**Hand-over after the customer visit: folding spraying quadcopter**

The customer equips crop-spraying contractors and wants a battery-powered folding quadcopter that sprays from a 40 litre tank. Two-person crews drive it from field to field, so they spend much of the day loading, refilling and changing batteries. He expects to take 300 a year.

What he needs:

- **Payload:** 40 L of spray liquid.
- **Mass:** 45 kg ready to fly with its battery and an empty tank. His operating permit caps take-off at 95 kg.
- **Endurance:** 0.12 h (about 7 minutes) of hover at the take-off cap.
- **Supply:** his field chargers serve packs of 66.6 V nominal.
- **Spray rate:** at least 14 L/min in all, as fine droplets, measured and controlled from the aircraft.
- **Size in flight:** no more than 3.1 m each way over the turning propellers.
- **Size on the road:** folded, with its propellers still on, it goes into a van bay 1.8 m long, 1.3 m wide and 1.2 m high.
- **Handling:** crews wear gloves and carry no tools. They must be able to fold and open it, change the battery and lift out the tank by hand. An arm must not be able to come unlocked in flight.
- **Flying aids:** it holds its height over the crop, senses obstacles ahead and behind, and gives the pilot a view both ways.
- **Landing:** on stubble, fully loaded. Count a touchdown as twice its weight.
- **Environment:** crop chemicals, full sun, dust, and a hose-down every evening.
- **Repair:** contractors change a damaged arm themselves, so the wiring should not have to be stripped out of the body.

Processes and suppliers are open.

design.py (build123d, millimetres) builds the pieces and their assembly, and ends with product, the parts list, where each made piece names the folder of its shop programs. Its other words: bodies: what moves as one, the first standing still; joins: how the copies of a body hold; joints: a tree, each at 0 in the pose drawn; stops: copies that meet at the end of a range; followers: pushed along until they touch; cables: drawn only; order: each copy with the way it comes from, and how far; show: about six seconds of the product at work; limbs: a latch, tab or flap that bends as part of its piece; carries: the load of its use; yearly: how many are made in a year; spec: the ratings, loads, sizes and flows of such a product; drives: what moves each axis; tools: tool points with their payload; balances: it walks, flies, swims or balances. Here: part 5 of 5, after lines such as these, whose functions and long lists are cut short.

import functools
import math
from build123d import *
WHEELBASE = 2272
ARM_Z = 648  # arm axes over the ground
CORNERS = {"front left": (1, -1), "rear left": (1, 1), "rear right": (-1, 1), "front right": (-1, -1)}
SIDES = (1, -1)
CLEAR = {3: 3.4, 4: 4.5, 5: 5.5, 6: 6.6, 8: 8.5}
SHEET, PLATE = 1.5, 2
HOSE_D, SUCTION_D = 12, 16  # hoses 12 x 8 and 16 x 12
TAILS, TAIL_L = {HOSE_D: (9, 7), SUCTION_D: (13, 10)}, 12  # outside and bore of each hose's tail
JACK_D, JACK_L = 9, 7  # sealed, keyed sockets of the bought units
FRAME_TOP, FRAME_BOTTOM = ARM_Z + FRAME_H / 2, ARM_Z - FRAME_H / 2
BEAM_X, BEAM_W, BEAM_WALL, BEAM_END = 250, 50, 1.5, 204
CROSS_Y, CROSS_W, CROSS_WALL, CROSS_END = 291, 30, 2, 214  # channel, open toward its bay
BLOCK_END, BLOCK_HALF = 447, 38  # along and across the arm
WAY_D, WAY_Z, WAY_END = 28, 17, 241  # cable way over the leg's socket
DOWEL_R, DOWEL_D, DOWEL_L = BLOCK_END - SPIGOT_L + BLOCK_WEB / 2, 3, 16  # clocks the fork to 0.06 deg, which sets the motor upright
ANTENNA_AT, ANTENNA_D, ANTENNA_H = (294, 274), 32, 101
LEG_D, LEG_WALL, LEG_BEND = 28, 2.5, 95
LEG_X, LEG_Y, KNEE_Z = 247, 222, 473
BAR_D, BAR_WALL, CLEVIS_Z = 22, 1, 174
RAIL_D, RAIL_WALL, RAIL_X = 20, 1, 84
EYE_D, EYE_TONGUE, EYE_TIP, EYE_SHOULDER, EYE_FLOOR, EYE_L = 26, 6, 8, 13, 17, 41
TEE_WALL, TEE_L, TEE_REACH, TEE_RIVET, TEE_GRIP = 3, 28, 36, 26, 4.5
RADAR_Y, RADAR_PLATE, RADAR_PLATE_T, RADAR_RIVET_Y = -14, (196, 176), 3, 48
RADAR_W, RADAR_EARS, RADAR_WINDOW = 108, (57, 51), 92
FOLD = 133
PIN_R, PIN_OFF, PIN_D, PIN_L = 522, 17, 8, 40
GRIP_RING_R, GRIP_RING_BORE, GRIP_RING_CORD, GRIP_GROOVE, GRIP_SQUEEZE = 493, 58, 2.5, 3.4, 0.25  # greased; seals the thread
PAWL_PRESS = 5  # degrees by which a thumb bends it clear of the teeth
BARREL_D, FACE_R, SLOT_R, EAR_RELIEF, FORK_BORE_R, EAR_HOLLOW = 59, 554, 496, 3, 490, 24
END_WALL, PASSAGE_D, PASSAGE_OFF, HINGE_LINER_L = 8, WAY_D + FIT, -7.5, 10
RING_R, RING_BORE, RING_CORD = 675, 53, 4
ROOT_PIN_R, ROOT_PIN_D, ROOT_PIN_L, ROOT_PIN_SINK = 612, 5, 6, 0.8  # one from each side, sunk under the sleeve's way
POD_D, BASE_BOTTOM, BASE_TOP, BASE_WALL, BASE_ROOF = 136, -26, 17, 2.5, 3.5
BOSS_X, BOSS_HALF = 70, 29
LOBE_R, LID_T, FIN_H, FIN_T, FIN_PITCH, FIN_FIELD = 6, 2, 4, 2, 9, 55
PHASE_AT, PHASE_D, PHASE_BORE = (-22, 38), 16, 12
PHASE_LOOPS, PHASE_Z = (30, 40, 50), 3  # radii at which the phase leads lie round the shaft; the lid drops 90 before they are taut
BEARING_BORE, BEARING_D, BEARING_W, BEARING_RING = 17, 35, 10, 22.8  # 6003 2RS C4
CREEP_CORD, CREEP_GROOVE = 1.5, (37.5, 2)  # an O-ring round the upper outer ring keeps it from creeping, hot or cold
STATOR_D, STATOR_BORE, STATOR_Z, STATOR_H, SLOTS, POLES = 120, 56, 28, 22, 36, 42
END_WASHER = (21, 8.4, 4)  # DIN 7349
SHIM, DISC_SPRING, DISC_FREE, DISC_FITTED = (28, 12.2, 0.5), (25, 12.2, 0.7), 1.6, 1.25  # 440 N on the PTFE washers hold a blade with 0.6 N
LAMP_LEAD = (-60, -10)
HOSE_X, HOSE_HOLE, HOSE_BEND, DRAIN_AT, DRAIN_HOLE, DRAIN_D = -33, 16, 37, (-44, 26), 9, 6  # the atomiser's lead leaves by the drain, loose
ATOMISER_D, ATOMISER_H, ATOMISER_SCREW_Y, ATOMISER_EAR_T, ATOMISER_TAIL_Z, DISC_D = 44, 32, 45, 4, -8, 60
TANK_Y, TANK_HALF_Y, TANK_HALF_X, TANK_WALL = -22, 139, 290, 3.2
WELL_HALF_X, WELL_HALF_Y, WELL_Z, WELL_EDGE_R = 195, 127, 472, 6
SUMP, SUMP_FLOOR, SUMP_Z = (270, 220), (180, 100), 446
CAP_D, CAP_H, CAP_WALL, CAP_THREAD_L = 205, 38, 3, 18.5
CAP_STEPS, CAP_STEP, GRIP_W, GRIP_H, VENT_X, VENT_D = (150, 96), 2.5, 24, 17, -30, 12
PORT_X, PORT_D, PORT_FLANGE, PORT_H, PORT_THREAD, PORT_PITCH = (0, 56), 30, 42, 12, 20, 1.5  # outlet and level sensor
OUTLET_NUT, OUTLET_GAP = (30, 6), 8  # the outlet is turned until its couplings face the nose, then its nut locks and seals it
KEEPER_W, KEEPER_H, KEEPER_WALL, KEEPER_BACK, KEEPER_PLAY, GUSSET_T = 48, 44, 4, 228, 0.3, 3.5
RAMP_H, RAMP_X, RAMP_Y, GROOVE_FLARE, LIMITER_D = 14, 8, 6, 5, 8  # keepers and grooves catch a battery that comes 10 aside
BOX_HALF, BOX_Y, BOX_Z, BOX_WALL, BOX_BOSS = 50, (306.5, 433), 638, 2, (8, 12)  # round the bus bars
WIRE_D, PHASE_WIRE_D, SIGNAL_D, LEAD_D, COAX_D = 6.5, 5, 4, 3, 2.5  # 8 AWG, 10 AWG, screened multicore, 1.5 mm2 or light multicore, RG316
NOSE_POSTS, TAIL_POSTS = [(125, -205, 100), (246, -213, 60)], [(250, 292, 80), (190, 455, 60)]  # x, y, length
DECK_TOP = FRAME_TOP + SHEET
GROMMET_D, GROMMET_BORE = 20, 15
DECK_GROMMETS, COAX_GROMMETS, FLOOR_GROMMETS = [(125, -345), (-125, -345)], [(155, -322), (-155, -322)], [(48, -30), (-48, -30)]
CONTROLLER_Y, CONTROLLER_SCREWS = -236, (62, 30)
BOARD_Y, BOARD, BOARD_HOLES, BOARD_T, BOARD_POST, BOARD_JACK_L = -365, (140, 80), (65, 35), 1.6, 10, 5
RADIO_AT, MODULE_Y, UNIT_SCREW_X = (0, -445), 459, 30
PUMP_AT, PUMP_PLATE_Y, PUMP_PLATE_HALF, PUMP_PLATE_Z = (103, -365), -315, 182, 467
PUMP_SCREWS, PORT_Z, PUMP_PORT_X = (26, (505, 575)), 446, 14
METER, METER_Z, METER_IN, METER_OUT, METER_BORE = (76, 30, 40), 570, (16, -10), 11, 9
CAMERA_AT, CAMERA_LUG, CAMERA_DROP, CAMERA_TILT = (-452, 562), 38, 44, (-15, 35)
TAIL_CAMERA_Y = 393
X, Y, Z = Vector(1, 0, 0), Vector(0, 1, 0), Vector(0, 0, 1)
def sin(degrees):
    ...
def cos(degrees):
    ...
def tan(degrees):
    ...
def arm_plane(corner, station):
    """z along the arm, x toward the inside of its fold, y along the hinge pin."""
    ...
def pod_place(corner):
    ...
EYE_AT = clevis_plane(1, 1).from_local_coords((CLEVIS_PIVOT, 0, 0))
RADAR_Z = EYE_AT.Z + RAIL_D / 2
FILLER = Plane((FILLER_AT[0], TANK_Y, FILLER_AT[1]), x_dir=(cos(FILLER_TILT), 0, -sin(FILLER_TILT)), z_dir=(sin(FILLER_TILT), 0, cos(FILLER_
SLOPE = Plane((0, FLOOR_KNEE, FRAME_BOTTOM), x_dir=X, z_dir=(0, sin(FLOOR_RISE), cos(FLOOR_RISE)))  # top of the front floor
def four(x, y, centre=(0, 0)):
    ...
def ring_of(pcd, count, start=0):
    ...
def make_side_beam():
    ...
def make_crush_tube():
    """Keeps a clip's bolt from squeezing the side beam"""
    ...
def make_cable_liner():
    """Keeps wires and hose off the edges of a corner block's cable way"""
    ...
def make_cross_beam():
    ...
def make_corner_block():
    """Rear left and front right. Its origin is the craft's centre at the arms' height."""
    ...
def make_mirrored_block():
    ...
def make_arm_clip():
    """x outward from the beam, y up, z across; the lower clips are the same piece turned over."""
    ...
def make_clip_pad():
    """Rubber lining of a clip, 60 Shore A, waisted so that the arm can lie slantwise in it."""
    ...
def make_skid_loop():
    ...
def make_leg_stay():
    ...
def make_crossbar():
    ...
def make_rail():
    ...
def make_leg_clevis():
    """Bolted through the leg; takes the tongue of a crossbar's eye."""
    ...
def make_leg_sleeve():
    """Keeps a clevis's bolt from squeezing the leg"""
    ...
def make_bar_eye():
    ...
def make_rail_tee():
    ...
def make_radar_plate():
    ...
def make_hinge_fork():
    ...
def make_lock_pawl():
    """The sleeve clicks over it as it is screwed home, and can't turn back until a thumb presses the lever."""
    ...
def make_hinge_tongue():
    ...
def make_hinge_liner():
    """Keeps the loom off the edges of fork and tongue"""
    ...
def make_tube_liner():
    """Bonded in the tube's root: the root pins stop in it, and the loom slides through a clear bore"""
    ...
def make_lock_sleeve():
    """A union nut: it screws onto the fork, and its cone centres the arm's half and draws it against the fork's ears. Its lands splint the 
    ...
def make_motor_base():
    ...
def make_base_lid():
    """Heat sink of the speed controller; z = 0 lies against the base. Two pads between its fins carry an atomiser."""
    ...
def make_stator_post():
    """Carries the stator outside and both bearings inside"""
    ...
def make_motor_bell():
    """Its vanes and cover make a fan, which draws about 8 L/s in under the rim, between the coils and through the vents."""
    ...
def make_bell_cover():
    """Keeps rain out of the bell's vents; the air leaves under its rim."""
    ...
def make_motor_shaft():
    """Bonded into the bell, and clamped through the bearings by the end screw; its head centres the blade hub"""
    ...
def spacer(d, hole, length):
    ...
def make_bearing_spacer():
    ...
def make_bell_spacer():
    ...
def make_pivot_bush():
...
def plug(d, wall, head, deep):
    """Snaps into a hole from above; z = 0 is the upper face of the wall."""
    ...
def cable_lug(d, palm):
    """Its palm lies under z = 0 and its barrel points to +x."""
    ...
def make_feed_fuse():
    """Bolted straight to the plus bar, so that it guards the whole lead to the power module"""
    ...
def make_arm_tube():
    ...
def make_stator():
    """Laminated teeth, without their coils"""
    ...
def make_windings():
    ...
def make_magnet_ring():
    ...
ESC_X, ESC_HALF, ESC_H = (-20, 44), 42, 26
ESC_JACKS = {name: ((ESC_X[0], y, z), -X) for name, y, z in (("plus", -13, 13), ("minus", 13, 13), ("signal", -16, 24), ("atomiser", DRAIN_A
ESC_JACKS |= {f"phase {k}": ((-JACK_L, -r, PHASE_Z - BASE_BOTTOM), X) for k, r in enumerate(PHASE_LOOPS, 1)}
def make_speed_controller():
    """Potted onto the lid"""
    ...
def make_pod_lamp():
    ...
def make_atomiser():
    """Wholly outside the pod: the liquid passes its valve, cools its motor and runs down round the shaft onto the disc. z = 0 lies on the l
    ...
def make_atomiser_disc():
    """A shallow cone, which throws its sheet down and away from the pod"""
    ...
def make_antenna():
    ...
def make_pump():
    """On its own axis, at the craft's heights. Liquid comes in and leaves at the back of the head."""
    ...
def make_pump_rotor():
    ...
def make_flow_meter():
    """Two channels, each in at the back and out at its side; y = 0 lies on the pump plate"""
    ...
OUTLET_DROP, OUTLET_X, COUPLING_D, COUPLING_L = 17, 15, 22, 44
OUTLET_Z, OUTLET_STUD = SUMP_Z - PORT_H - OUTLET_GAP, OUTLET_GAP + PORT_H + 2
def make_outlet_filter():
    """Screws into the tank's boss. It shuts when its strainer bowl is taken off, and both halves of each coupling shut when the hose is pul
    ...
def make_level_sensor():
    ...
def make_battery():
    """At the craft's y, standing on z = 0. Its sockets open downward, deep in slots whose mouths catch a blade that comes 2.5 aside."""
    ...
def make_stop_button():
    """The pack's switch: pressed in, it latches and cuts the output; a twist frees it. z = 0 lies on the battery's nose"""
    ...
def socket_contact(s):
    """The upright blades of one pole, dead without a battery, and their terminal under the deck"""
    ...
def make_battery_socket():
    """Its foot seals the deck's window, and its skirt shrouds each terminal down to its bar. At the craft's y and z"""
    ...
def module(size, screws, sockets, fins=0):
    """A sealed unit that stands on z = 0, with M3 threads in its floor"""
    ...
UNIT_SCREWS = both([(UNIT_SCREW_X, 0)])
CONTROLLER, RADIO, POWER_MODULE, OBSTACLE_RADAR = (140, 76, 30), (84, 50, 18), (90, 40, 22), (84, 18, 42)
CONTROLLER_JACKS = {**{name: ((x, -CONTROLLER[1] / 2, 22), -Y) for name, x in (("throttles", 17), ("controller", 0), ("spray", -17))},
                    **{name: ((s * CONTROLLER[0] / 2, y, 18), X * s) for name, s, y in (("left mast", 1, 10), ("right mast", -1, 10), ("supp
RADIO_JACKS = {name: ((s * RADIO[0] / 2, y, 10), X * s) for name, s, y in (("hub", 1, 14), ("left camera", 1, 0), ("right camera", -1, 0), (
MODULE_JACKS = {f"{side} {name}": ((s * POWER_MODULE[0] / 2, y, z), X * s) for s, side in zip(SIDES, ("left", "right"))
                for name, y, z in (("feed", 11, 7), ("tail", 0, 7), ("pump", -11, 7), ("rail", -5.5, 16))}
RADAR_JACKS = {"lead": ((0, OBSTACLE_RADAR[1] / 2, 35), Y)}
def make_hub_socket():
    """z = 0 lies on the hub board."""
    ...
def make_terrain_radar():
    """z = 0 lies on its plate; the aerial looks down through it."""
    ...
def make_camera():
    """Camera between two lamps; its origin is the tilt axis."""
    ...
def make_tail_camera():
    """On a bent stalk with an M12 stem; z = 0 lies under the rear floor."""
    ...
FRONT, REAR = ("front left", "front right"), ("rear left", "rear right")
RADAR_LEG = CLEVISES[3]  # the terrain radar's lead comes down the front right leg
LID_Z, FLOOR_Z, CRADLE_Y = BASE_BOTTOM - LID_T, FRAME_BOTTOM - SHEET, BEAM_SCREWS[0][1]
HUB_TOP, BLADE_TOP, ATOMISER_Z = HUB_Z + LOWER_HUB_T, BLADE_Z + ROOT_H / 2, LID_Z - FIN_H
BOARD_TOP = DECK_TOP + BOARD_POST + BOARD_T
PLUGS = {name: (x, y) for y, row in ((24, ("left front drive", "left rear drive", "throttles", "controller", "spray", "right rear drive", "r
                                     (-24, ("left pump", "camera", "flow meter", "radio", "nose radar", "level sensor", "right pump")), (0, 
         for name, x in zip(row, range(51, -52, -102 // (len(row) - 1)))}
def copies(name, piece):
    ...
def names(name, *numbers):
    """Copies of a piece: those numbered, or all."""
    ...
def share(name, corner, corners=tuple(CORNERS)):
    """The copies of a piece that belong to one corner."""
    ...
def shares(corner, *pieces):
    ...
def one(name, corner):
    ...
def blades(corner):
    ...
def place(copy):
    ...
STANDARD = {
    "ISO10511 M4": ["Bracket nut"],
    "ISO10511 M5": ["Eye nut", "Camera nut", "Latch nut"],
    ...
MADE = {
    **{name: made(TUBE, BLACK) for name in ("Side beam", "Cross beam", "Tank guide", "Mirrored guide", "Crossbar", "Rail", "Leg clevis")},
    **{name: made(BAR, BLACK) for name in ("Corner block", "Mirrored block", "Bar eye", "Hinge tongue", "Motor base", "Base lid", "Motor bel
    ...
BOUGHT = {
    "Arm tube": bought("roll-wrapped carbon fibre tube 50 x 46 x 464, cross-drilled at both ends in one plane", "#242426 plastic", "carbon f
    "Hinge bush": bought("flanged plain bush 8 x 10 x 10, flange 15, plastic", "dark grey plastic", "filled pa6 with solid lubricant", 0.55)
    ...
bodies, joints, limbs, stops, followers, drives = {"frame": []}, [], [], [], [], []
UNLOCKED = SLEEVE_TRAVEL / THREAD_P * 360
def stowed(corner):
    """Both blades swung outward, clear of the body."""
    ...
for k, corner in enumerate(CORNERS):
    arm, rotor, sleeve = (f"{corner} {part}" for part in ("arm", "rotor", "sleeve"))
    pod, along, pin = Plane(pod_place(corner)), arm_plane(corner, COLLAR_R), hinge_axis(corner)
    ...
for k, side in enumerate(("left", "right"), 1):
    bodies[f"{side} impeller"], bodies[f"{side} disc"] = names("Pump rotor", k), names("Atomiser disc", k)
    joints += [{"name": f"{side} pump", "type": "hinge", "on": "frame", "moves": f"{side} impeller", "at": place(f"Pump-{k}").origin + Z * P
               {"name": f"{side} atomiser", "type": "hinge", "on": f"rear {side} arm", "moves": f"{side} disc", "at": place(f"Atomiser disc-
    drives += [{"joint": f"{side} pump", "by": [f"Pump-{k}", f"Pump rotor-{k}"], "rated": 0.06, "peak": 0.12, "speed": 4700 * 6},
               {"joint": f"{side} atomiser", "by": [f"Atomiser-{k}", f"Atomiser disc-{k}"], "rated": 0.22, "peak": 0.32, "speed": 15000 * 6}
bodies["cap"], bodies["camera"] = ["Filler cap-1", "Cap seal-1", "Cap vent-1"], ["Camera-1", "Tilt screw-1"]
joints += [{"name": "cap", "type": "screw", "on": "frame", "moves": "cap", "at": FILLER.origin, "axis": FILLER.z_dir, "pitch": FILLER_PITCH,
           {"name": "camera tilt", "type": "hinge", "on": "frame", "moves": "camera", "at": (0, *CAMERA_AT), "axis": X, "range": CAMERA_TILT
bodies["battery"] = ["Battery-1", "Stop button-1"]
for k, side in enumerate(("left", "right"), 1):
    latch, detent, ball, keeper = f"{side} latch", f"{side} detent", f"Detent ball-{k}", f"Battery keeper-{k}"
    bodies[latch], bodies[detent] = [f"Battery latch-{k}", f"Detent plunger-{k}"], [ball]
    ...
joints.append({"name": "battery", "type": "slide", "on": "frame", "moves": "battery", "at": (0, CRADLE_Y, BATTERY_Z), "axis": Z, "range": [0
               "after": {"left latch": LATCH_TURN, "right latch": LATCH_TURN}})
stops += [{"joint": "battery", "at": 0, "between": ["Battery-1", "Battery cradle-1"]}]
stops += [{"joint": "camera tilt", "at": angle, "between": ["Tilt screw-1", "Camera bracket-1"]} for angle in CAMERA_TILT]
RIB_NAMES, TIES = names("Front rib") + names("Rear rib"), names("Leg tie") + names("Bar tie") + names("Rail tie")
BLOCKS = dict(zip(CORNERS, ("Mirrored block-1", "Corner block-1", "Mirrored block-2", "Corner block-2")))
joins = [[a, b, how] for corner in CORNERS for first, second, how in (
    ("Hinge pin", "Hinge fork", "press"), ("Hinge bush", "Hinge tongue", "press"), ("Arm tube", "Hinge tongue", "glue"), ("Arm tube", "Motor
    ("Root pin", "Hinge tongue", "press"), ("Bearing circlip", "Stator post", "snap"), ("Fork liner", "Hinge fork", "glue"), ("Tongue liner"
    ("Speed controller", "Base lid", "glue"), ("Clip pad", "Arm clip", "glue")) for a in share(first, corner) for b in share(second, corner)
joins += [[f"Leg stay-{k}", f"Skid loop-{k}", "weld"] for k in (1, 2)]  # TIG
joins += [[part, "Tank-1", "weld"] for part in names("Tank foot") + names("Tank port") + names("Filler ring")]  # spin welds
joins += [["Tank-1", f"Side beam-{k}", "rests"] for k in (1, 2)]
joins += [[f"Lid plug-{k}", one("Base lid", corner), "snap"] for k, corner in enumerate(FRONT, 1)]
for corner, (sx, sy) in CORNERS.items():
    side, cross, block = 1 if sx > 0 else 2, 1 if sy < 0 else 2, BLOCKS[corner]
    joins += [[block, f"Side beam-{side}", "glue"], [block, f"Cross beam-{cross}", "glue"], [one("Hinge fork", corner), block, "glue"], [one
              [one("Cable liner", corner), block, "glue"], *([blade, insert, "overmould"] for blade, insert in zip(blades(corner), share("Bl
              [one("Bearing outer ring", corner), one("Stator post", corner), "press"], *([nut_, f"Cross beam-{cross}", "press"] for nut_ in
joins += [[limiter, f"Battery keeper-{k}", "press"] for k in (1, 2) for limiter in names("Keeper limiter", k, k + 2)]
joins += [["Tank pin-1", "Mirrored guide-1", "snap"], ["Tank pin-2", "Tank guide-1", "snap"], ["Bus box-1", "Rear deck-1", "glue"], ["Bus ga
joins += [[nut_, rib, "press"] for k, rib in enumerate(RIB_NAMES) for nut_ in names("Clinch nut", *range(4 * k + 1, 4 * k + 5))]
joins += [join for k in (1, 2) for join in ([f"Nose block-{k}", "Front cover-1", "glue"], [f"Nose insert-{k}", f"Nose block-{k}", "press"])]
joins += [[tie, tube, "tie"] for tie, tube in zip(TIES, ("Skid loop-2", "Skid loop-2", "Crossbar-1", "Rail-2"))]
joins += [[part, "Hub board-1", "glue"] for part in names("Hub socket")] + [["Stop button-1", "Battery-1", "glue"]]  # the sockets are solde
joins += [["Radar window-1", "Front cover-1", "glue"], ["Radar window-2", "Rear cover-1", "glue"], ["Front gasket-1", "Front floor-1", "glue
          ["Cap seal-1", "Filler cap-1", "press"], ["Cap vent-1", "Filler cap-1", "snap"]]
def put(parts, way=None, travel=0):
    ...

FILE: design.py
def axial(parts, travel):
    """Each copy comes in along its own z: screws, nuts, bushes."""
    ways = {}
    for copy in parts:
        ways.setdefault(tuple(round(v, 6) for v in place(copy).z_dir), []).append(copy)
    return [{"put": same, "from": way, "travel": travel} for way, same in ways.items()]


def group(name, steps, way, travel):
    return [{"group": name, "steps": steps}, *put(f"@{name}", way, travel)]


def arm_steps(corner):
    def of(*pieces):
        return shares(corner, *pieces)

    out, outer, inner = arm_plane(corner, 0).z_dir, of("Bearing outer ring"), of("Bearing inner ring")
    post_steps = put(of("Stator post")) + put([outer[0], inner[0]], -Z, 18) + put(of("Bearing circlip"), -Z, 10) + put(of("Bearing spacer"), Z, 30) + put(of("Preload washer"), Z, 15)
    post_steps += put(of("Creep ring"), Z, 10) + put([outer[1], inner[1]], Z, 15) + put(of("Stator", "Windings"), Z, 30)
    bell_steps = put(of("Motor bell")) + put(of("Motor shaft"), Z, 60) + put(of("Magnet ring"), -Z, 45)
    lid_steps = put(of("Base lid")) + put(of("Speed controller"), Z, 30)
    if corner in REAR:
        lid_steps += axial(share("Hose grommet", corner, REAR) + share("Drain grommet", corner, REAR), 8)
        lid_steps += put(share("Atomiser", corner, REAR) + share("Atomiser disc", corner, REAR), -Z, 10) + axial(share("Atomiser screw", corner, REAR), 12)
    else:
        lid_steps += axial(share("Lid plug", corner, FRONT), 10)
    pod_steps = (put(of("Motor base")) + axial(of("Phase grommet"), 8) + group(f"{corner} stator", post_steps, Z, 20) + axial(of("Post screw"), 50) + put(of("Bell spacer"), Z, 15) + group(f"{corner} bell", bell_steps, Z, 60)
                 + axial(of("End washer"), 45) + axial(of("End screw"), 60) + put(of("Bell cover"), Z, 10) + put(of("Lower hub"), Z, 10) + axial(of("Hub screw"), 22))
    tube_steps = put(of("Arm tube")) + put(of("Tube liner"), -out, 25)
    tongue_steps = put(of("Hinge tongue")) + put(of("Tongue liner"), out, 130) + axial(of("Hinge bush"), 12) + group(f"{corner} tube", tube_steps, out, 85) + axial(of("Root pin"), 10)
    return (put(of("Grip ring"), out, 75) + group(f"{corner} tongue", tongue_steps, out, 50) + axial(of("Hinge pin"), 55)
            + put(of("Lock sleeve"), out, 590) + put(of("Sleeve stop"), out, 400) + group(f"{corner} pod", pod_steps, out, 80) + axial(of("Tube screw"), 10)
            + axial(of("Pod screw"), 20) + group(f"{corner} lid", lid_steps, -Z, 35) + [{"put": of("Pod lamp"), "path": [Z * -1.2, out * -60]}] + axial(of("Lid screw"), 14))


def cross_steps(k, corners):
    return group(f"cross beam {k}", put(f"Cross beam-{k}") + axial([nut_ for c in corners for nut_ in shares(c, "Deck nut", "Floor nut")], 6), -X, 30)


def keeper_steps(k, out):
    latch = put(f"Battery latch-{k}") + put([f"Detent plunger-{k}", f"Detent ball-{k}"], Z, 10)
    steps = (put(f"Battery keeper-{k}") + axial(names("Keeper limiter", k, k + 2), 45) + group(f"latch {k}", latch, Z, 10) + put(f"Latch washer-{k}", Z, 15) + put(f"Latch screw-{k}", Z, 22)
             + put(f"Latch nut-{k}", -Z, 45))
    return [{"group": f"keeper {k}", "steps": steps}, {"put": [f"@keeper {k}"], "path": [Z * 0.5, out * 60]}]


def corner_steps(corner):
    """The fork goes into the bare block, where the dowel clocks it."""
    out, way = arm_plane(corner, 0).z_dir, Y * CORNERS[corner][1]
    fork = put(one("Hinge fork", corner)) + put(one("Fork liner", corner), -out, 90) + put(one("Lock pawl", corner), arm_plane(corner, 0).x_dir, 10) + axial(share("Pawl screw", corner), 10)
    steps = (put(BLOCKS[corner]) + axial(share("Fork dowel", corner), 20) + group(f"{corner} fork", fork, out, 40) + axial(share("Fork screw", corner), 17)
             + put(one("Cable liner", corner), -way, 80))
    return group(f"{corner} corner", steps, way, 42)


def side_steps(k, side):
    return put(f"Side beam-{k}") + corner_steps(f"front {side}") + corner_steps(f"rear {side}")


def rib_screws(ribs, flange):
    """The screws of some ribs' upper (0) or lower (1) flanges."""
    return axial(names("Rib screw", *(4 * k + 2 * flange + n for k in ribs for n in (1, 2))), 10)


def rib_steps(*ribs):
    return [step for k in ribs for step in group(f"rib {k + 1}", put(RIB_NAMES[k]) + axial(names("Clinch nut", *range(4 * k + 1, 4 * k + 5)), 6), -Z, 10)] + rib_screws(ribs, 0)


ladder = (put("Crossbar-1") + put("Rail tee-1", X, 250) + put("Rail tee-4", -X, 250) + put(names("Rail"), Y, 30)
          + group("rear crossbar", put("Crossbar-2") + put("Rail tee-2", X, 250) + put("Rail tee-3", -X, 250), Y, 30) + put(names("Bar eye", 1, 2), X, 30) + put(names("Bar eye", 3, 4), -X, 30)
          + axial(names("Tee rivet") + names("Eye rivet"), 12) + put("Radar plate-1", Z, 10) + axial(names("Plate rivet"), 12) + put("Terrain radar-1", Z, 30) + axial(names("Radar screw"), 18))
front_deck = (put("Front deck-1") + axial(names("Grommet", 1, 2), 8) + axial(names("Grommet", 5, 6), 8) + put(["Flight controller-1", "Radio-1", "Obstacle radar-1", *names("Board post"), *names("Tall post")], Z, 12)
              + axial(names("Unit screw", *range(1, 9)) + names("Board screw", 1, 2, 3, 4) + names("Post nut", 1, 2), 10) + group("hub board", put("Hub board-1") + put(names("Hub socket"), Z, 10), Z, 10) + axial(names("Board screw", 5, 6, 7, 8), 10) + rib_steps(0, 1))
rear_deck = (put("Rear deck-1") + put(names("Short post", 3, 4), Z, 12) + put(["Obstacle radar-2", "Power module-1", "Bus box-1"], -Z, 10)
             + axial(names("Unit screw", 9, 10, 11, 12) + names("Post nut", 3, 4), 12) + rib_steps(2, 3))
bus = put(["Battery socket-1", "Plus contact-1", "Minus contact-1"], Z, 50) + axial(names("Socket screw"), 90)
for pole, feed in enumerate(("Feed fuse-1", "Feed terminal-1")):
    lugs = range(4 * pole + 1, 4 * pole + 5)
    bus += put(names("Bus bar", pole + 1), -Z, 75) + axial(names("Bus screw", 2 * pole + 1, 2 * pole + 2), 80)
    bus += put([*names("Cable lug", *lugs), feed], -Z, 70) + axial(names("Lug screw", *lugs, len(DRIVE_LUGS) + pole + 1), 70)
bus += put(names("Lead seal") + names("Feed seal"), -Z, 70) + group("bus lid", put("Bus lid-1") + put("Bus gasket-1", Z, 8), -Z, 35) + axial(names("Box screw"), 40)
front_floor = (put("Front floor-1") + axial(names("Grommet", 3, 4) + names("Front gasket"), 8) + put("Camera bracket-1", -SLOPE.z_dir, 10) + axial(names("Bracket screw"), 12) + axial(names("Bracket nut"), 10)
               + put("Camera-1", -Z, 40) + axial(names("Camera bolt"), 58) + axial(names("Camera nut") + names("Tilt screw"), 14))
rear_floor = put("Rear floor-1") + put("Rear gasket-1", Z, 8) + put("Tail camera-1", -Z, 14) + put("Stalk nut-1", Z, 14)
pumps = put("Pump plate-1") + put("Flow meter-1", Y, 45) + axial(names("Meter screw"), 10)
front_cover = put("Front cover-1") + axial(names("Radar window", 1), 10)
for k in (1, 2):
    front_cover += group(f"nose block {k}", put(f"Nose block-{k}") + axial(names("Nose insert", k), 10), Y, 15)
tank = (put("Tank-1") + put("Filler ring-1", FILLER.z_dir, 10) + put(names("Tank foot") + names("Tank port"), -Z, 10)
        + group("outlet", put("Outlet filter-1") + put("Outlet nut-1", Z, 25), -Z, 70) + put("Level sensor-1", -Z, 330))
moulded_blades = [step for c in CORNERS for blade, insert in zip(blades(c), share("Blade insert", c)) for step in group(f"moulded {blade}", put(insert) + put(blade, Z, 25), Z, 25)]
order = [
    *side_steps(1, "left"), *cross_steps(1, FRONT), *cross_steps(2, REAR), *group("right side", side_steps(2, "right"), -X, 30), *axial(names("Beam screw"), 14),
    *put(names("Antenna"), Z, 12), *axial(names("Antenna nut"), 85),
    *put("Mirrored guide-1", -X, 10), *put("Tank guide-1", X, 10), *axial(names("Crush tube"), 55),
    *[step for k in (1, 2, 3, 4) for step in group(f"clip {k}", put(f"Arm clip-{k}") + put(f"Clip pad-{k}", Y, 30), place(f"Arm clip-{k}").x_dir, 10)], *axial(names("Clip bolt"), 62),
    *[step for k in (1, 2) for step in group(f"skid {k}", put(f"Skid loop-{k}") + put(f"Leg stay-{k}", Z, 120), -Z, 45)], *axial(names("Leg bolt"), 53),
    *group("ladder", ladder, -Y, 60), *axial(names("Leg sleeve"), 30), *axial(names("Leg clevis"), 35), *axial(names("Clevis screw"), 37), *axial(names("Eye bolt"), 27), *axial(names("Eye nut"), 10),
    *[{"put": [tie], "in_place": "tied"} for tie in TIES],
    *group("front deck", front_deck, Z, 15), *group("rear deck", rear_deck, Z, 70), *axial(names("Deck screw"), 14), *bus,
    *axial(names("Short post", 1, 2) + names("Middle post"), 10), *axial(names("Post nut", 5, 6), 85),
    *[step for corner in CORNERS for step in arm_steps(corner)],
    *group("front floor", front_floor, -Z, 20), *group("pump plate", pumps, -Z, 15), *group("rear floor", rear_floor, -Z, 20), *axial(names("Floor screw"), 60), *rib_screws(range(4), 1),
    *put(["Pump-1", "Pump rotor-1"], -Z, 130), *put(["Pump-2", "Pump rotor-2"], -Z, 130), *axial(names("Pump screw"), 12),
    *put("Battery cradle-1", Z, 150), *put(["Battery-1", "Stop button-1"], Z, 200), *keeper_steps(1, X), *keeper_steps(2, -X), *axial(names("Keeper screw"), 50),  # in use the battery drops in last, with both latches turned aside
    *group("front cover", front_cover, Z, 200), *group("rear cover", put("Rear cover-1") + axial(names("Radar window", 2), 10), Z, 180), *axial(names("Cover screw"), 25), *axial(names("Nose screw"), 12),
    *group("tank", tank, Z, 300), *axial(names("Tank pin"), 60), *put("Strainer-1", FILLER.z_dir, 70), *group("cap", put("Filler cap-1") + put("Cap seal-1", -FILLER.z_dir, 40) + axial(names("Cap vent"), 10), FILLER.z_dir, 40),
    *put(names("Pivot bush"), Z, 10), *put(names("Lower wear washer"), Z, 25), *moulded_blades, *put(names("Upper wear washer"), Z, 10),
    *put(names("Pivot shim"), Z, 10), *put(names("Disc spring"), Z, 10), *put(names("Upper hub"), Z, 10), *axial(names("Pivot bolt"), 35),
]


# ---- Cables and hoses
def run(body, corners, d):
    """Points and headings along straights joined by bends of a little over three diameters."""
    corners = [Vector(p) for p in corners]
    points = [[body, corners[0], (corners[1] - corners[0]).normalized()]]
    for before, here, after in zip(corners, corners[1:], corners[2:]):
        into, onward = (here - before).normalized(), (after - here).normalized()
        reach = max(3.4 * d * tan(into.get_angle(onward) / 2), d)
        points += [[body, here - into * reach, into], [body, here + onward * reach, onward]]
    return points + [[body, corners[-1], (corners[-1] - corners[-2]).normalized()]]


def cable(d, finish, through):
    return {"d": d, "finish": finish, "through": through}


def lead(corners, d=LEAD_D, body="frame", finish="black rubber"):
    return cable(d, finish, run(body, corners, d))


def plugged(unit, jack, run_up=16):
    """The straight on which a lead comes to its socket."""
    point, way = jack
    return [unit.from_local_coords(Vector(point) + way * reach) for reach in (JACK_L + run_up, JACK_L)]


# In an arm the leads are PUR spiral cable and the hose is recoil hose. Their turns are set in them and nested on the bench; the loom is drawn into the tube's clear bore
# as one, and takes its own slack back as the arm opens. Angle from the hose's side, and radius at the hinge
ARM_LANES = {"plus": (137, 6.2), "minus": (-137, 6.2), "signal": (70, 9), "hose": (0, 5.5)}
LOOP_R, LOOP_TURNS, LOOP_END, LOOP_SPREAD = 15, 2.5, 1058, 1.6  # the turns store 80, and the hose needs 68 when the arm folds
WAY_LANES = {"plus": (3, 7.5), "minus": (7.5, 1.5), "signal": (-4, 8.5), "hose": (-5, -3.5), "pump": (-9, 4.8), "supply": (4.5, -7.5), "video": (9, -5)}


def ease(u):
    u = min(max(u, 0), 1)
    return u * u * (3 - 2 * u)


def to_pod(corner, lane, corners, d):
    """From the frame through the corner block, the hinge and the tube; the hose comes into the pod on top."""
    angle, tight = ARM_LANES[lane]
    arm, pod, root = f"{corner} arm", Plane(pod_place(corner)), arm_plane(corner, 0)
    down = math.degrees(math.atan2(root.y_dir.Z, root.x_dir.Z))
    twist, spread = down + math.copysign(360 * LOOP_TURNS, down), LOOP_SPREAD * tight if lane in ("plus", "minus") else tight + 1

    def station(r, turn=0, radius=tight, shift=0):
        return root.from_local_coords((shift - radius * cos(angle + turn), -radius * sin(angle + turn), r))

    def loop(u):
        radius, wound = tight + (LOOP_R - tight) * ease(u / 0.15) - (LOOP_R - spread) * ease((u - 0.85) / 0.15), (blend(0, u - 0.1, 0.1) - blend(0, u - 0.9, 0.1)) / 0.8
        return station(ROOT_PIN_R + (LOOP_END - ROOT_PIN_R) * u, twist * wound, radius)

    turns = [[arm, loop(k / 20), (loop(k / 20 + 0.001) - loop(k / 20 - 0.001)).normalized()] for k in range(21)]
    window = station(WHEELBASE / 2 - BOSS_X, twist, spread)
    if lane == "hose":
        ends = [[arm, pod.from_local_coords((HOSE_X, 0, z)), -Z] for z in (window.Z - ARM_Z - HOSE_BEND, ATOMISER_Z + ATOMISER_TAIL_Z)]
    else:
        ends = [[arm, plugged(place(one("Speed controller", corner)), ESC_JACKS[lane])[-1], pod.x_dir]]
    hinge = [[arm, station(r, shift=PASSAGE_OFF), pod.x_dir] for r in (FACE_R, FACE_R + HINGE_LINER_L)]
    return [*run("frame", [*corners, station(BLOCK_END - 48), station(SLOT_R)], d), *hinge, *turns, [arm, window, pod.x_dir], *ends]


def phase_lead(corner, r, spot):
    """From its socket round the shaft and up through the roof, at spot, to the windings."""
    pod, bend, grommet_z = Plane(pod_place(corner)), 3 * PHASE_WIRE_D, BASE_TOP - BASE_ROOF - 2
    way = [((r * sin(a), -r * cos(a), PHASE_Z), (cos(a), sin(a), 0)) for a in range(0, 180, 45)]
    way += [((spot[0] + bend, spot[1], grommet_z - bend), -X), *(((*spot, z), Z) for z in (grommet_z, STATOR_Z - 4))]
    return cable(PHASE_WIRE_D, "black rubber", [[f"{corner} arm", pod.from_local_coords(p), pod.from_local_coords(heading) - pod.origin] for p, heading in way])

def through_beam(s, lane, toward):
    """Through the left (s = 1) or right side beam, toward the nose (-1) or the tail (1), dipping between the clips' bolts."""
    x, z = s * (BEAM_X + WAY_LANES[lane][0]), ARM_Z + WAY_LANES[lane][1]
    return [Vector(x, toward * y, z + rise) for y, rise in ((-170, WAY_Z), (-70, 0), (70, 0), (170, WAY_Z), (254, WAY_Z))]


def round_corner(s, lane, toward, y=CROSS_Y):
    """From a cross beam, round the corner block and on through the side beam."""
    way = through_beam(s, lane, toward)
    return [Vector(s * 150, -toward * y, way[0].Z), Vector(way[0].X, -toward * y, way[0].Z), *way]


def beam_to_beam(s, lane, toward, y):
    """From one cross beam to the other."""
    way = round_corner(s, lane, toward, y)[:-1]
    return [*way, Vector(way[1].X, toward * y, way[1].Z), Vector(s * 165, toward * y, way[1].Z)]


def from_hub(name, rise=24):
    x, y = PLUGS[name]
    return [(x, BOARD_Y + y, BOARD_TOP + BOARD_JACK_L), (x, BOARD_Y + y, BOARD_TOP + rise)]


def through_deck(grommet_, s, lane, top, bottom):
    x, y = s * grommet_[0] + 5 * cos(60 * lane), grommet_[1] + 5 * sin(60 * lane)
    return [(x, y, top), (x, y, bottom)]


def below_deck(name, s, lane, z):
    """From a socket of the hub board down through a grommet of the deck."""
    rise = 26 + 4 * lane
    return [*from_hub(name, rise), *through_deck(DECK_GROMMETS[0], s, lane, BOARD_TOP + rise, z)]


def from_unit(unit, jack, s, lane, z, grommet_=COAX_GROMMETS[0]):
    """From a socket of a unit on the front deck down through a grommet."""
    return [*plugged(place(unit), jack, 30)[::-1], *through_deck(grommet_, s, lane, DECK_TOP + 16 + 3 * lane, z)]


def below_floor(s, lane, z, out=4):
    spot = SLOPE.from_local_coords((s * FLOOR_GROMMETS[0][0] + out * cos(90 * lane), FLOOR_GROMMETS[0][1] + out * sin(90 * lane), 0))
    return [(spot.X, spot.Y, 645), (spot.X, spot.Y, z)]


def to_module(side, name, run_up):
    return plugged(place("Power module-1"), MODULE_JACKS[f"{side} {name}"], run_up)


# Supply rails
#   66.6 V (75.6 V full), 205 A in a loaded hover: battery, socket, bus bars; an 8 AWG pair to each speed controller (51 A, 135 A for seconds),
#     which feeds its motor by three plugged phase leads, its lamp and, on the rear arms, the atomiser's motor and valve.
#   66.6 V, 3 A behind a 10 A fuse on the plus bar: a 1.5 mm2 pair to the power module, and from its fused outputs 1 A to each pump.
#   12 V, 0.7 A from the power module's 2 A converter: the flight controller alone.
#   12 V, 3.2 A from its 5 A converter: tail radar and tail camera on fused outputs, and the hub board. There each outlet has a resetting fuse of its own:
#     radio, nose and terrain radars, camera, flow meter, level sensor, and the flight controller's second input.
# Signals
#   The flight controller commands each speed controller, pump, atomiser and valve by a PWM line of its own, through the hub board; no 12 V goes into an arm.
#   The radio has a serial line of its own to it, and the level sensor an analogue one.
#   CAN, 500 kbit/s, carries sensors only. Its line runs from the terrain radar through hub board and power module to the tail radar, and these two radars end it with 120 ohm;
#     the stubs to flight controller, nose radar and flow meter are under 0.7 m.
#   Each mast has a coaxial lead to the flight controller and one to the radio; each camera has one to the radio.
# The latching stop button on the battery cuts all supply, and the radio's stop command shuts the drives down. With the link lost the craft hovers, then flies home.
# Every lead ends in a keyed plug or a lug and is tied beside its grommet; plugs and those ties aren't drawn
# An arm is changed with its loom left in the frame: the leads unplug under the pod's lid, the hose comes off its tail, the hinge pin is driven out, and the arm slides off the loom.
# The tank lifts out once its two pins, its two couplings and its sensor's plug are pulled.
cables, METER_Y = [], PUMP_PLATE_Y + PLATE + METER[1] / 2
for s, side in zip(SIDES, ("left", "right")):
    front, rear = f"front {side}", f"rear {side}"
    suction, delivery, rising = s * PUMP_AT[0] + PUMP_PORT_X, s * PUMP_AT[0] - PUMP_PORT_X, through_beam(s, "hose", 1)[0]
    coupling = Vector(s * OUTLET_X, TANK_Y - COUPLING_L - TAIL_L, OUTLET_Z - OUTLET_DROP)
    inlet = Vector(s * METER_IN[0], METER_Y + METER[1] / 2 + TAIL_L, METER_Z + METER_IN[1])
    outlet = Vector(s * (METER[0] / 2 + TAIL_L), METER_Y, METER_Z + METER_OUT)
    for pole, (lane, finish) in enumerate((("plus", "red rubber"), ("minus", "black rubber"))):
        for corner, row in ((front, (1 - s) // 2), (rear, 2 + (1 - s) // 2)):
            x, y, z, _ = DRIVE_LUGS[4 * pole + row]
            start = [(x + s * LUG_REACH, y, z - LUG_D / 2), (s * (80 + 8 * row), y, z - LUG_D / 2)]
            onward = round_corner(s, lane, -1) if corner == front else [(s * x, CROSS_Y - 3, ARM_Z + 4 - 9 * pole) for x in (170, 236)]
            cables.append(cable(WIRE_D, finish, to_pod(corner, lane, start + onward, WIRE_D)))
        x, y, z, way = FEED_LUGS[pole]
        if way == s:
            cables.append(lead([(x + s * LUG_REACH, y, z - FEED_LUG_D / 2), (s * 80, y, z - FEED_LUG_D / 2), *to_module(side, "feed", 28)], finish=finish))
    for lane, (unit, sockets) in enumerate((("Flight controller-1", CONTROLLER_JACKS), ("Radio-1", RADIO_JACKS))):
        y, z = 5 + 3 * lane - CROSS_Y, 676 - 3 * lane
        mast = [(s * ANTENNA_AT[0], 3 * lane - 1.5 - ANTENNA_AT[1], height) for height in (z - 10, FRAME_TOP - 9)]
        cables.append(lead([*from_unit(unit, sockets[f"{side} mast"], s, 1 + 3 * lane, z - 8), (s * 180, y, z), (s * 250, y, z), *mast], COAX_D))
    rail = below_deck("supply", s, 2, 657) if s > 0 else from_unit("Flight controller-1", CONTROLLER_JACKS["supply"], s, 2, 657, DECK_GROMMETS[0])
    cables += [
        cable(SIGNAL_D, "grey rubber", to_pod(front, "signal", [*below_deck(f"{side} front drive", s, 0, 634), (s * 170, -CROSS_Y, 634), (s * 240, -CROSS_Y, 634)], SIGNAL_D)),
        cable(SIGNAL_D, "grey rubber", to_pod(rear, "signal", [*below_deck(f"{side} rear drive", s, 1, 668), *round_corner(s, "signal", 1, CROSS_Y + 4)], SIGNAL_D)),
        lead([*rail, *beam_to_beam(s, "supply", 1, CROSS_Y - 5), *to_module(side, "rail", 73)], SIGNAL_D),
        lead([*to_module(side, "pump", 88)[::-1], *beam_to_beam(s, "pump", -1, CROSS_Y + 6), *below_floor(s, 0, 580), (s * (PUMP_AT[0] - 31), PUMP_AT[1], 580)], finish="red rubber"),
        lead([*below_deck(f"{side} pump", s, 3, 660), *below_floor(s, 2, 568), (s * (PUMP_AT[0] - 31), PUMP_AT[1], 568)]),
        lead([coupling, coupling - Y * 50, (suction, -240, PORT_Z), (suction, PUMP_PLATE_Y, PORT_Z)], SUCTION_D),
        lead([(delivery, PUMP_PLATE_Y, PORT_Z), (delivery, inlet.Y + 44, PORT_Z), inlet + Y * 44, inlet], HOSE_D),
        cable(HOSE_D, "black rubber", to_pod(rear, "hose", [outlet, outlet + X * s * 40, (rising.X, -286, outlet.Z - 3), (rising.X, -286, rising.Z), *through_beam(s, "hose", 1)], HOSE_D)),
    ]
for corner in CORNERS:
    pod, arm = Plane(pod_place(corner)), f"{corner} arm"
    cables += [phase_lead(corner, r, (PHASE_AT[0] + x, PHASE_AT[1] + y)) for r, (x, y) in zip(PHASE_LOOPS, ring_of(6, 3, 240))]
    cables.append(lead([pod.from_local_coords(p) for p in ((*LAMP_LEAD, LID_Z), (*LAMP_LEAD, -18), (-38, -28, -18), (ESC_X[0], -28, -18))], 2, arm))
    if corner in REAR:
        drain, level = Vector(DRAIN_AT), Z * (ATOMISER_Z - ATOMISER_H / 2)
        from_jack = plugged(place(one("Speed controller", corner)), ESC_JACKS["atomiser"], ESC_X[0] - JACK_L - DRAIN_AT[0])[::-1]
        cables.append(lead([*from_jack, *(pod.from_local_coords(p + level) for p in (drain, drain.normalized() * ATOMISER_D / 2))], SIGNAL_D, arm))
beside_leg, on_bar, on_rail = (LEG_D + LEAD_D) / 2, EYE_AT.Z + (BAR_D + LEAD_D) / 2, EYE_AT.Z + (RAIL_D + LEAD_D) / 2
knee, low = (RADAR_LEG.from_local_coords((beside_leg, up, 0)) for up in (350, 32))
radio_side, radio_plug = plugged(place("Radio-1"), RADIO_JACKS["hub"])
radar_back, radar_plug = plugged(place("Obstacle radar-2"), RADAR_JACKS["lead"], 17)
under_box = BOX_Z - 10
cables += [
    *(lead([*from_hub(name, 26), *plugged(place("Flight controller-1"), CONTROLLER_JACKS[name])], SIGNAL_D) for name in ("throttles", "controller", "spray")),
    lead([*from_hub("radio", 32), radio_side + Z * 34, radio_side, radio_plug]),
    lead([*from_hub("nose radar"), *plugged(place("Obstacle radar-1"), RADAR_JACKS["lead"], 24)]),
    *(cable(d, "black rubber", run("frame", way, d) + [["camera", (x, CAMERA_AT[0] + 26, CAMERA_AT[1] - CAMERA_DROP), -Y]]) for d, x, way in (
        (LEAD_D, 45, [*below_deck("camera", 1, 4, 655), *below_floor(1, 3, 590)]),
        (COAX_D, 39, [*from_unit("Radio-1", RADIO_JACKS["left camera"], 1, 3, 662), *below_floor(1, 0, 590, out=0)]))),
    lead([*below_deck("flow meter", 1, 5, 650), *below_floor(1, 1, 490), (0, METER_Y, 490), (0, METER_Y, METER_Z - METER[2] / 2)]),
    lead([*below_deck("level sensor", -1, 4, 655), *below_floor(-1, 1, 482), (-20, -290, 482), (-10, -200, 460), (30, -130, 444), (PORT_X[1], -80, SUMP_Z - 42), (PORT_X[1], TANK_Y, SUMP_Z - 42), (PORT_X[1], TANK_Y, SUMP_Z - PORT_H - 10)]),
    lead([*below_deck("terrain radar", -1, 5, 644), (-170, -CROSS_Y + 4, 644), (-232, -CROSS_Y + 4, 644), (-232, -254, 626), (-232, -250, 590), (beside_leg + 1 - LEG_X, -LEG_Y, 555), knee, low,
          (EYE_L + 12 - EYE_AT.X, -EYE_AT.Y, on_bar + 2), (-250, -EYE_AT.Y, on_bar), (-RAIL_X - 28, -EYE_AT.Y, on_bar), (-RAIL_X, 70 - EYE_AT.Y, on_rail + 1), (-RAIL_X, -260, on_rail), (-RAIL_X, -140, on_rail),
          (-30, -112, RADAR_Z + 9), (-30, RADAR_Y - RADAR_W / 2 - 4, RADAR_Z + 9)]),
    lead([*to_module("left", "tail", 23)[::-1], (to_module("left", "tail", 23)[0].X, MODULE_Y, radar_plug.Z), radar_back, radar_plug]),
    lead([*to_module("right", "tail", 20)[::-1], (-72, MODULE_Y, under_box), (0, TAIL_CAMERA_Y + 2, under_box), (0, TAIL_CAMERA_Y + 2, FLOOR_Z + 10)]),
    lead([*from_unit("Radio-1", RADIO_JACKS["right camera"], -1, 0, 660), (-180, -CROSS_Y, 660), *beam_to_beam(-1, "video", 1, CROSS_Y)[1:], (-130, 345, under_box), (0, TAIL_CAMERA_Y - 2, under_box),
          (0, TAIL_CAMERA_Y - 2, FLOOR_Z + 10)], COAX_D),
]


def spin(turns):
    return {name: 360 * turns for name in (*(f"{c} rotor" for c in CORNERS), "left pump", "right pump", "left atomiser", "right atomiser")}


if __name__ == "__main__":
    assembly = Compound(children=[
        *copies("Side beam", make_side_beam()),  # Side beam
        *copies("Cross beam", make_cross_beam()),  # Cross beam
        *copies("Corner block", make_corner_block()),  # Corner block
        *copies("Mirrored block", make_mirrored_block()),  # Mirrored block
        *copies("Cable liner", make_cable_liner()),  # Cable liner
        *copies("Beam screw", button_screw(5, 12)),  # Beam screw
        *copies("Deck screw", button_screw(5, 12)),  # Deck screw
        *copies("Floor screw", button_screw(5, 12)),  # Floor screw
        *copies("Deck nut", clinch_nut(5)),  # Deck nut
        *copies("Floor nut", clinch_nut(5)),  # Floor nut
        *copies("Crush tube", make_crush_tube()),  # Crush tube
        *copies("Arm clip", make_arm_clip()),  # Arm clip
        *copies("Clip pad", make_clip_pad()),  # Clip pad
        *copies("Clip bolt", cap_screw(5, 60)),  # Clip bolt
        *copies("Tank guide", make_tank_guide()),  # Tank guide
        *copies("Mirrored guide", make_mirrored_guide()),  # Mirrored guide
        *copies("Skid loop", make_skid_loop()),  # Skid loop
        *copies("Leg stay", make_leg_stay()),  # Leg stay
        *copies("Leg bolt", cap_screw(5, 50)),  # Leg bolt
        *copies("Crossbar", make_crossbar()),  # Crossbar
        *copies("Rail", make_rail()),  # Rail
        *copies("Rail tee", make_rail_tee()),  # Rail tee
        *copies("Bar eye", make_bar_eye()),  # Bar eye
        *copies("Tee rivet", blind_rivet(TEE_GRIP)),  # Tee rivet
        *copies("Eye rivet", blind_rivet((EYE_D - BAR_D) / 2 + BAR_WALL)),  # Eye rivet
        *copies("Leg clevis", make_leg_clevis()),  # Leg clevis
        *copies("Leg sleeve", make_leg_sleeve()),  # Leg sleeve
        *copies("Clevis screw", button_screw(5, 35)),  # Clevis screw
        *copies("Eye bolt", button_screw(5, 25)),  # Eye bolt
        *copies("Eye nut", lock_nut(5)),  # Eye nut
        *copies("Leg tie", cable_tie(LEG_D)),  # Leg tie
        *copies("Bar tie", cable_tie(BAR_D)),  # Bar tie
        *copies("Rail tie", cable_tie(RAIL_D)),  # Rail tie
        *copies("Radar plate", make_radar_plate()),  # Radar plate
        *copies("Plate rivet", blind_rivet(RADAR_PLATE_T + RAIL_WALL)),  # Plate rivet
        *copies("Terrain radar", make_terrain_radar()),  # Terrain radar
        *copies("Radar screw", cap_screw(3, 8)),  # Radar screw
        *copies("Antenna", make_antenna()),  # Antenna
        *copies("Antenna nut", nut(8, 13, 4)),  # Antenna nut
        *copies("Hinge fork", make_hinge_fork()),  # Hinge fork
        *copies("Fork screw", button_screw(5, 16)),  # Fork screw
        *copies("Fork dowel", dowel(DOWEL_D, DOWEL_L)),  # Fork dowel
        *copies("Lock pawl", make_lock_pawl()),  # Lock pawl
        *copies("Pawl screw", button_screw(3, 5)),  # Pawl screw
        *copies("Hinge pin", dowel(PIN_D, PIN_L)),  # Hinge pin
        *copies("Hinge tongue", make_hinge_tongue()),  # Hinge tongue
        *copies("Hinge bush", make_hinge_bush()),  # Hinge bush
        *copies("Fork liner", make_hinge_liner()),  # Fork liner
        *copies("Tongue liner", make_hinge_liner()),  # Tongue liner
        *copies("Lock sleeve", make_lock_sleeve()),  # Lock sleeve
        *copies("Grip ring", o_ring(GRIP_RING_BORE, GRIP_RING_CORD)),  # Grip ring
        *copies("Sleeve stop", o_ring(RING_BORE, RING_CORD)),  # Sleeve stop
        *copies("Arm tube", make_arm_tube()),  # Arm tube
        *copies("Tube liner", make_tube_liner()),  # Tube liner
        *copies("Root pin", spring_pin()),  # Root pin
        *copies("Motor base", make_motor_base()),  # Motor base
        *copies("Tube screw", button_screw(4, 6)),  # Tube screw
        *copies("Phase grommet", grommet(PHASE_D, PHASE_BORE, BASE_ROOF)),  # Phase grommet
        *copies("Pod screw", cap_screw(4, 16)),  # Pod screw
        *copies("Stator post", make_stator_post()),  # Stator post
        *copies("Post screw", cap_screw(4, 12)),  # Post screw
        *copies("Bearing outer ring", make_outer_ring()),  # Bearing outer ring
        *copies("Bearing inner ring", spacer(BEARING_RING, BEARING_BORE, BEARING_W)),  # Bearing inner ring
        *copies("Bearing circlip", make_bearing_circlip()),  # Bearing circlip
        *copies("Creep ring", o_ring(BEARING_D, CREEP_CORD)),  # Creep ring
        *copies("Bearing spacer", make_bearing_spacer()),  # Bearing spacer
        *copies("Preload washer", make_preload_washer()),  # Preload washer
        *copies("Bell spacer", make_bell_spacer()),  # Bell spacer
        *copies("Stator", make_stator()),  # Stator
        *copies("Windings", make_windings()),  # Windings
        *copies("Magnet ring", make_magnet_ring()),  # Magnet ring
        *copies("Motor bell", make_motor_bell()),  # Motor bell
        *copies("Motor shaft", make_motor_shaft()),  # Motor shaft
        *copies("End washer", spacer(*END_WASHER)),  # End washer
        *copies("End screw", cap_screw(8, 20)),  # End screw
        *copies("Bell cover", make_bell_cover()),  # Bell cover
        *copies("Lower hub", make_lower_hub()),  # Lower hub
        *copies("Hub screw", cap_screw(5, 16)),  # Hub screw
        *copies("Upper hub", make_upper_hub()),  # Upper hub
        *copies("Pivot bush", make_pivot_bush()),  # Pivot bush
        *copies("Pivot bolt", button_screw(8, 35)),  # Pivot bolt
        *copies("Lower wear washer", make_wear_washer()),  # Lower wear washer
        *copies("Upper wear washer", make_wear_washer()),  # Upper wear washer
        *copies("Pivot shim", spacer(*SHIM)),  # Pivot shim
        *copies("Disc spring", make_disc_spring()),  # Disc spring
        *copies("Blade", make_blade()),  # Blade
        *copies("Mirrored blade", make_mirrored_blade()),  # Mirrored blade
        *copies("Blade insert", make_blade_insert()),  # Blade insert
        *copies("Base lid", make_base_lid()),  # Base lid
        *copies("Speed controller", make_speed_controller()),  # Speed controller
        *copies("Pod lamp", make_pod_lamp()),  # Pod lamp
        *copies("Lid screw", button_screw(3, 10)),  # Lid screw
        *copies("Lid plug", plug(HOSE_HOLE, LID_T, 20, 9)),  # Lid plug
        *copies("Hose grommet", grommet(HOSE_HOLE, HOSE_D, LID_T)),  # Hose grommet
        *copies("Drain grommet", grommet(DRAIN_HOLE, DRAIN_D, LID_T)),  # Drain grommet
        *copies("Atomiser", make_atomiser()),  # Atomiser
        *copies("Atomiser disc", make_atomiser_disc()),  # Atomiser disc
        *copies("Atomiser screw", button_screw(4, 10)),  # Atomiser screw
        *copies("Front deck", make_front_deck()),  # Front deck
        *copies("Rear deck", make_rear_deck()),  # Rear deck
        *copies("Front floor", make_front_floor()),  # Front floor
        *copies("Rear floor", make_rear_floor()),  # Rear floor
        *copies("Front rib", make_front_rib()),  # Front rib
        *copies("Rear rib", make_rear_rib()),  # Rear rib
        *copies("Clinch nut", clinch_nut(4)),  # Clinch nut
        *copies("Rib screw", button_screw(4, 6)),  # Rib screw
        *copies("Front gasket", make_front_gasket()),  # Front gasket
        *copies("Rear gasket", make_rear_gasket()),  # Rear gasket
        *copies("Grommet", grommet(GROMMET_D, GROMMET_BORE, SHEET)),  # Grommet
        *copies("Flight controller", module(CONTROLLER, four(*CONTROLLER_SCREWS), CONTROLLER_JACKS, fins=17)),  # Flight controller
        *copies("Radio", module(RADIO, UNIT_SCREWS, RADIO_JACKS, fins=9)),  # Radio
        *copies("Obstacle radar", module(OBSTACLE_RADAR, UNIT_SCREWS, RADAR_JACKS)),  # Obstacle radar
        *copies("Power module", module(POWER_MODULE, UNIT_SCREWS, MODULE_JACKS, fins=11)),  # Power module
        *copies("Unit screw", button_screw(3, 8)),  # Unit screw
        *copies("Hub board", make_hub_board()),  # Hub board
        *copies("Hub socket", make_hub_socket()),  # Hub socket
        *copies("Board post", make_board_post()),  # Board post
        *copies("Board screw", button_screw(3, 6)),  # Board screw
        *copies("Battery socket", make_battery_socket()),  # Battery socket
        *copies("Plus contact", socket_contact(1)),  # Plus contact
        *copies("Minus contact", socket_contact(-1)),  # Minus contact
        *copies("Socket screw", button_screw(5, 12)),  # Socket screw
        *copies("Bus bar", make_bus_bar()),  # Bus bar
        *copies("Bus screw", cap_screw(6, 16)),  # Bus screw
        *copies("Cable lug", cable_lug(LUG_D, 11)),  # Cable lug
        *copies("Feed fuse", make_feed_fuse()),  # Feed fuse
        *copies("Feed terminal", cable_lug(FEED_LUG_D, 9)),  # Feed terminal
        *copies("Lug screw", button_screw(5, 8)),  # Lug screw
        *copies("Bus box", make_bus_box()),  # Bus box
        *copies("Lead seal", make_lead_seal()),  # Lead seal
        *copies("Feed seal", make_feed_seal()),  # Feed seal
        *copies("Bus gasket", make_bus_gasket()),  # Bus gasket
        *copies("Bus lid", make_bus_lid()),  # Bus lid
        *copies("Box screw", make_box_screw()),  # Box screw
        *copies("Tall post", post(NOSE_POSTS[0][2])),  # Tall post
        *copies("Short post", post(NOSE_POSTS[1][2])),  # Short post
        *copies("Middle post", post(TAIL_POSTS[0][2])),  # Middle post
        *copies("Post nut", nut(4, 7, 3.2)),  # Post nut
        *copies("Front cover", make_front_cover()),  # Front cover
        *copies("Rear cover", make_rear_cover()),  # Rear cover
        *copies("Radar window", make_radar_window()),  # Radar window
        *copies("Nose block", make_nose_block()),  # Nose block
        *copies("Nose insert", make_nose_insert()),  # Nose insert
        *copies("Nose screw", button_screw(4, 10)),  # Nose screw
        *copies("Cover screw", button_screw(4, 10)),  # Cover screw
        *copies("Pump plate", make_pump_plate()),  # Pump plate
        *copies("Pump", make_pump()),  # Pump
        *copies("Pump rotor", make_pump_rotor()),  # Pump rotor
        *copies("Pump screw", button_screw(4, 10)),  # Pump screw
        *copies("Flow meter", make_flow_meter()),  # Flow meter
        *copies("Meter screw", button_screw(3, 8)),  # Meter screw
        *copies("Camera bracket", make_camera_bracket()),  # Camera bracket
        *copies("Bracket screw", button_screw(4, 10)),  # Bracket screw
        *copies("Bracket nut", lock_nut(4)),  # Bracket nut
        *copies("Camera", make_camera()),  # Camera
        *copies("Camera bolt", cap_screw(5, 50)),  # Camera bolt
        *copies("Camera nut", lock_nut(5)),  # Camera nut
        *copies("Tilt screw", cap_screw(3, 8)),  # Tilt screw
        *copies("Tail camera", make_tail_camera()),  # Tail camera
        *copies("Stalk nut", nut(12, 18, 6)),  # Stalk nut
        *copies("Battery cradle", make_battery_cradle()),  # Battery cradle
        *copies("Battery keeper", make_battery_keeper()),  # Battery keeper
        *copies("Keeper screw", button_screw(5, 16)),  # Keeper screw
        *copies("Keeper limiter", spacer(LIMITER_D, CLEAR[5], KEEPER_WALL)),  # Keeper limiter
        *copies("Battery latch", make_battery_latch()),  # Battery latch
        *copies("Detent plunger", make_detent_plunger()),  # Detent plunger
        *copies("Detent ball", make_detent_ball()),  # Detent ball
        *copies("Latch washer", spacer(10, 5.3, 0.5)),  # Latch washer
        *copies("Latch screw", button_screw(5, 20)),  # Latch screw
        *copies("Latch nut", lock_nut(5)),  # Latch nut
        *copies("Battery", make_battery()),  # Battery
        *copies("Stop button", make_stop_button()),  # Stop button
        *copies("Tank", make_tank()),  # Tank
        *copies("Tank pin", make_tank_pin()),  # Tank pin
        *copies("Tank foot", make_tank_foot()),  # Tank foot
        *copies("Tank port", make_tank_port()),  # Tank port
        *copies("Outlet filter", make_outlet_filter()),  # Outlet filter
        *copies("Outlet nut", nut(PORT_THREAD, *OUTLET_NUT)),  # Outlet nut
        *copies("Level sensor", make_level_sensor()),  # Level sensor
        *copies("Filler ring", make_filler_ring()),  # Filler ring
        *copies("Strainer", make_strainer()),  # Strainer
        *copies("Filler cap", make_filler_cap()),  # Filler cap
        *copies("Cap seal", make_cap_seal()),  # Cap seal
        *copies("Cap vent", plug(VENT_D, CAP_WALL, 16, 5.5)),  # Cap vent
    ])

product = {
    "name": "ZB40L agricultural spraying quadcopter",
    "yearly": 300,
    "pieces": {**{name: {"folder": name.lower().replace(" ", "_"), **entry} for name, entry in MADE.items()}, **BOUGHT,
               **{name: {"bought": size, **({"finish": "stainless steel", "material": "stainless steel A2"} if size.startswith(("ISO", "TAPPING", "DIN")) else {})} for size, pieces in STANDARD.items() for name in pieces}},
    "bodies": bodies,
    "joins": joins,
    "joints": joints,
    "stops": stops,
    "followers": followers,
    "limbs": limbs,
    "drives": drives,
    "tools": [{"on": "Tank-1", "at": [0, TANK_Y, ARM_Z], "payload_kg": 40}],
    "balances": True,
    "cables": cables,
    "order": order,
    "show": [
        {"move": {**spin(5), "camera tilt": 30}, "seconds": 2.5, "steady": True},
        {"move": {**{name: angle for c in CORNERS for name, angle in stowed(c).items()}, **{f"{c} pawl": PAWL_PRESS for c in CORNERS}, "camera tilt": 0}, "seconds": 0.7},
        {"move": {f"{c} lock": UNLOCKED for c in CORNERS}, "seconds": 1},
        {"move": {**{f"{c} pawl": 0 for c in CORNERS}, **{f"{c} fold": FOLD for c in CORNERS}}, "seconds": 2},
    ],
    "carries": [{"on": ["Tank-1"], "newtons": 400}],
    "spec": {"grams": 45000, "volts": 66.6, "watts": 13600, "run_hours": 0.12,
             # From the tank to each coupling; hoses carry on through pumps and flow meter to the atomisers, whose valves shut the flow. Opened, they let the tank's head drive the air out of a dry pump
             "flows": [{"of": "water", "bar": 0.05, "in": [0, TANK_Y, WELL_Z], "out": [s * OUTLET_X, TANK_Y - COUPLING_L - TAIL_L + 2, OUTLET_Z - OUTLET_DROP], "bore": 8} for s in SIDES],
             "loads": [{"on": one("Lower hub", c), "newtons": 430, "way": Z} for c in CORNERS]},  # peak thrust
}
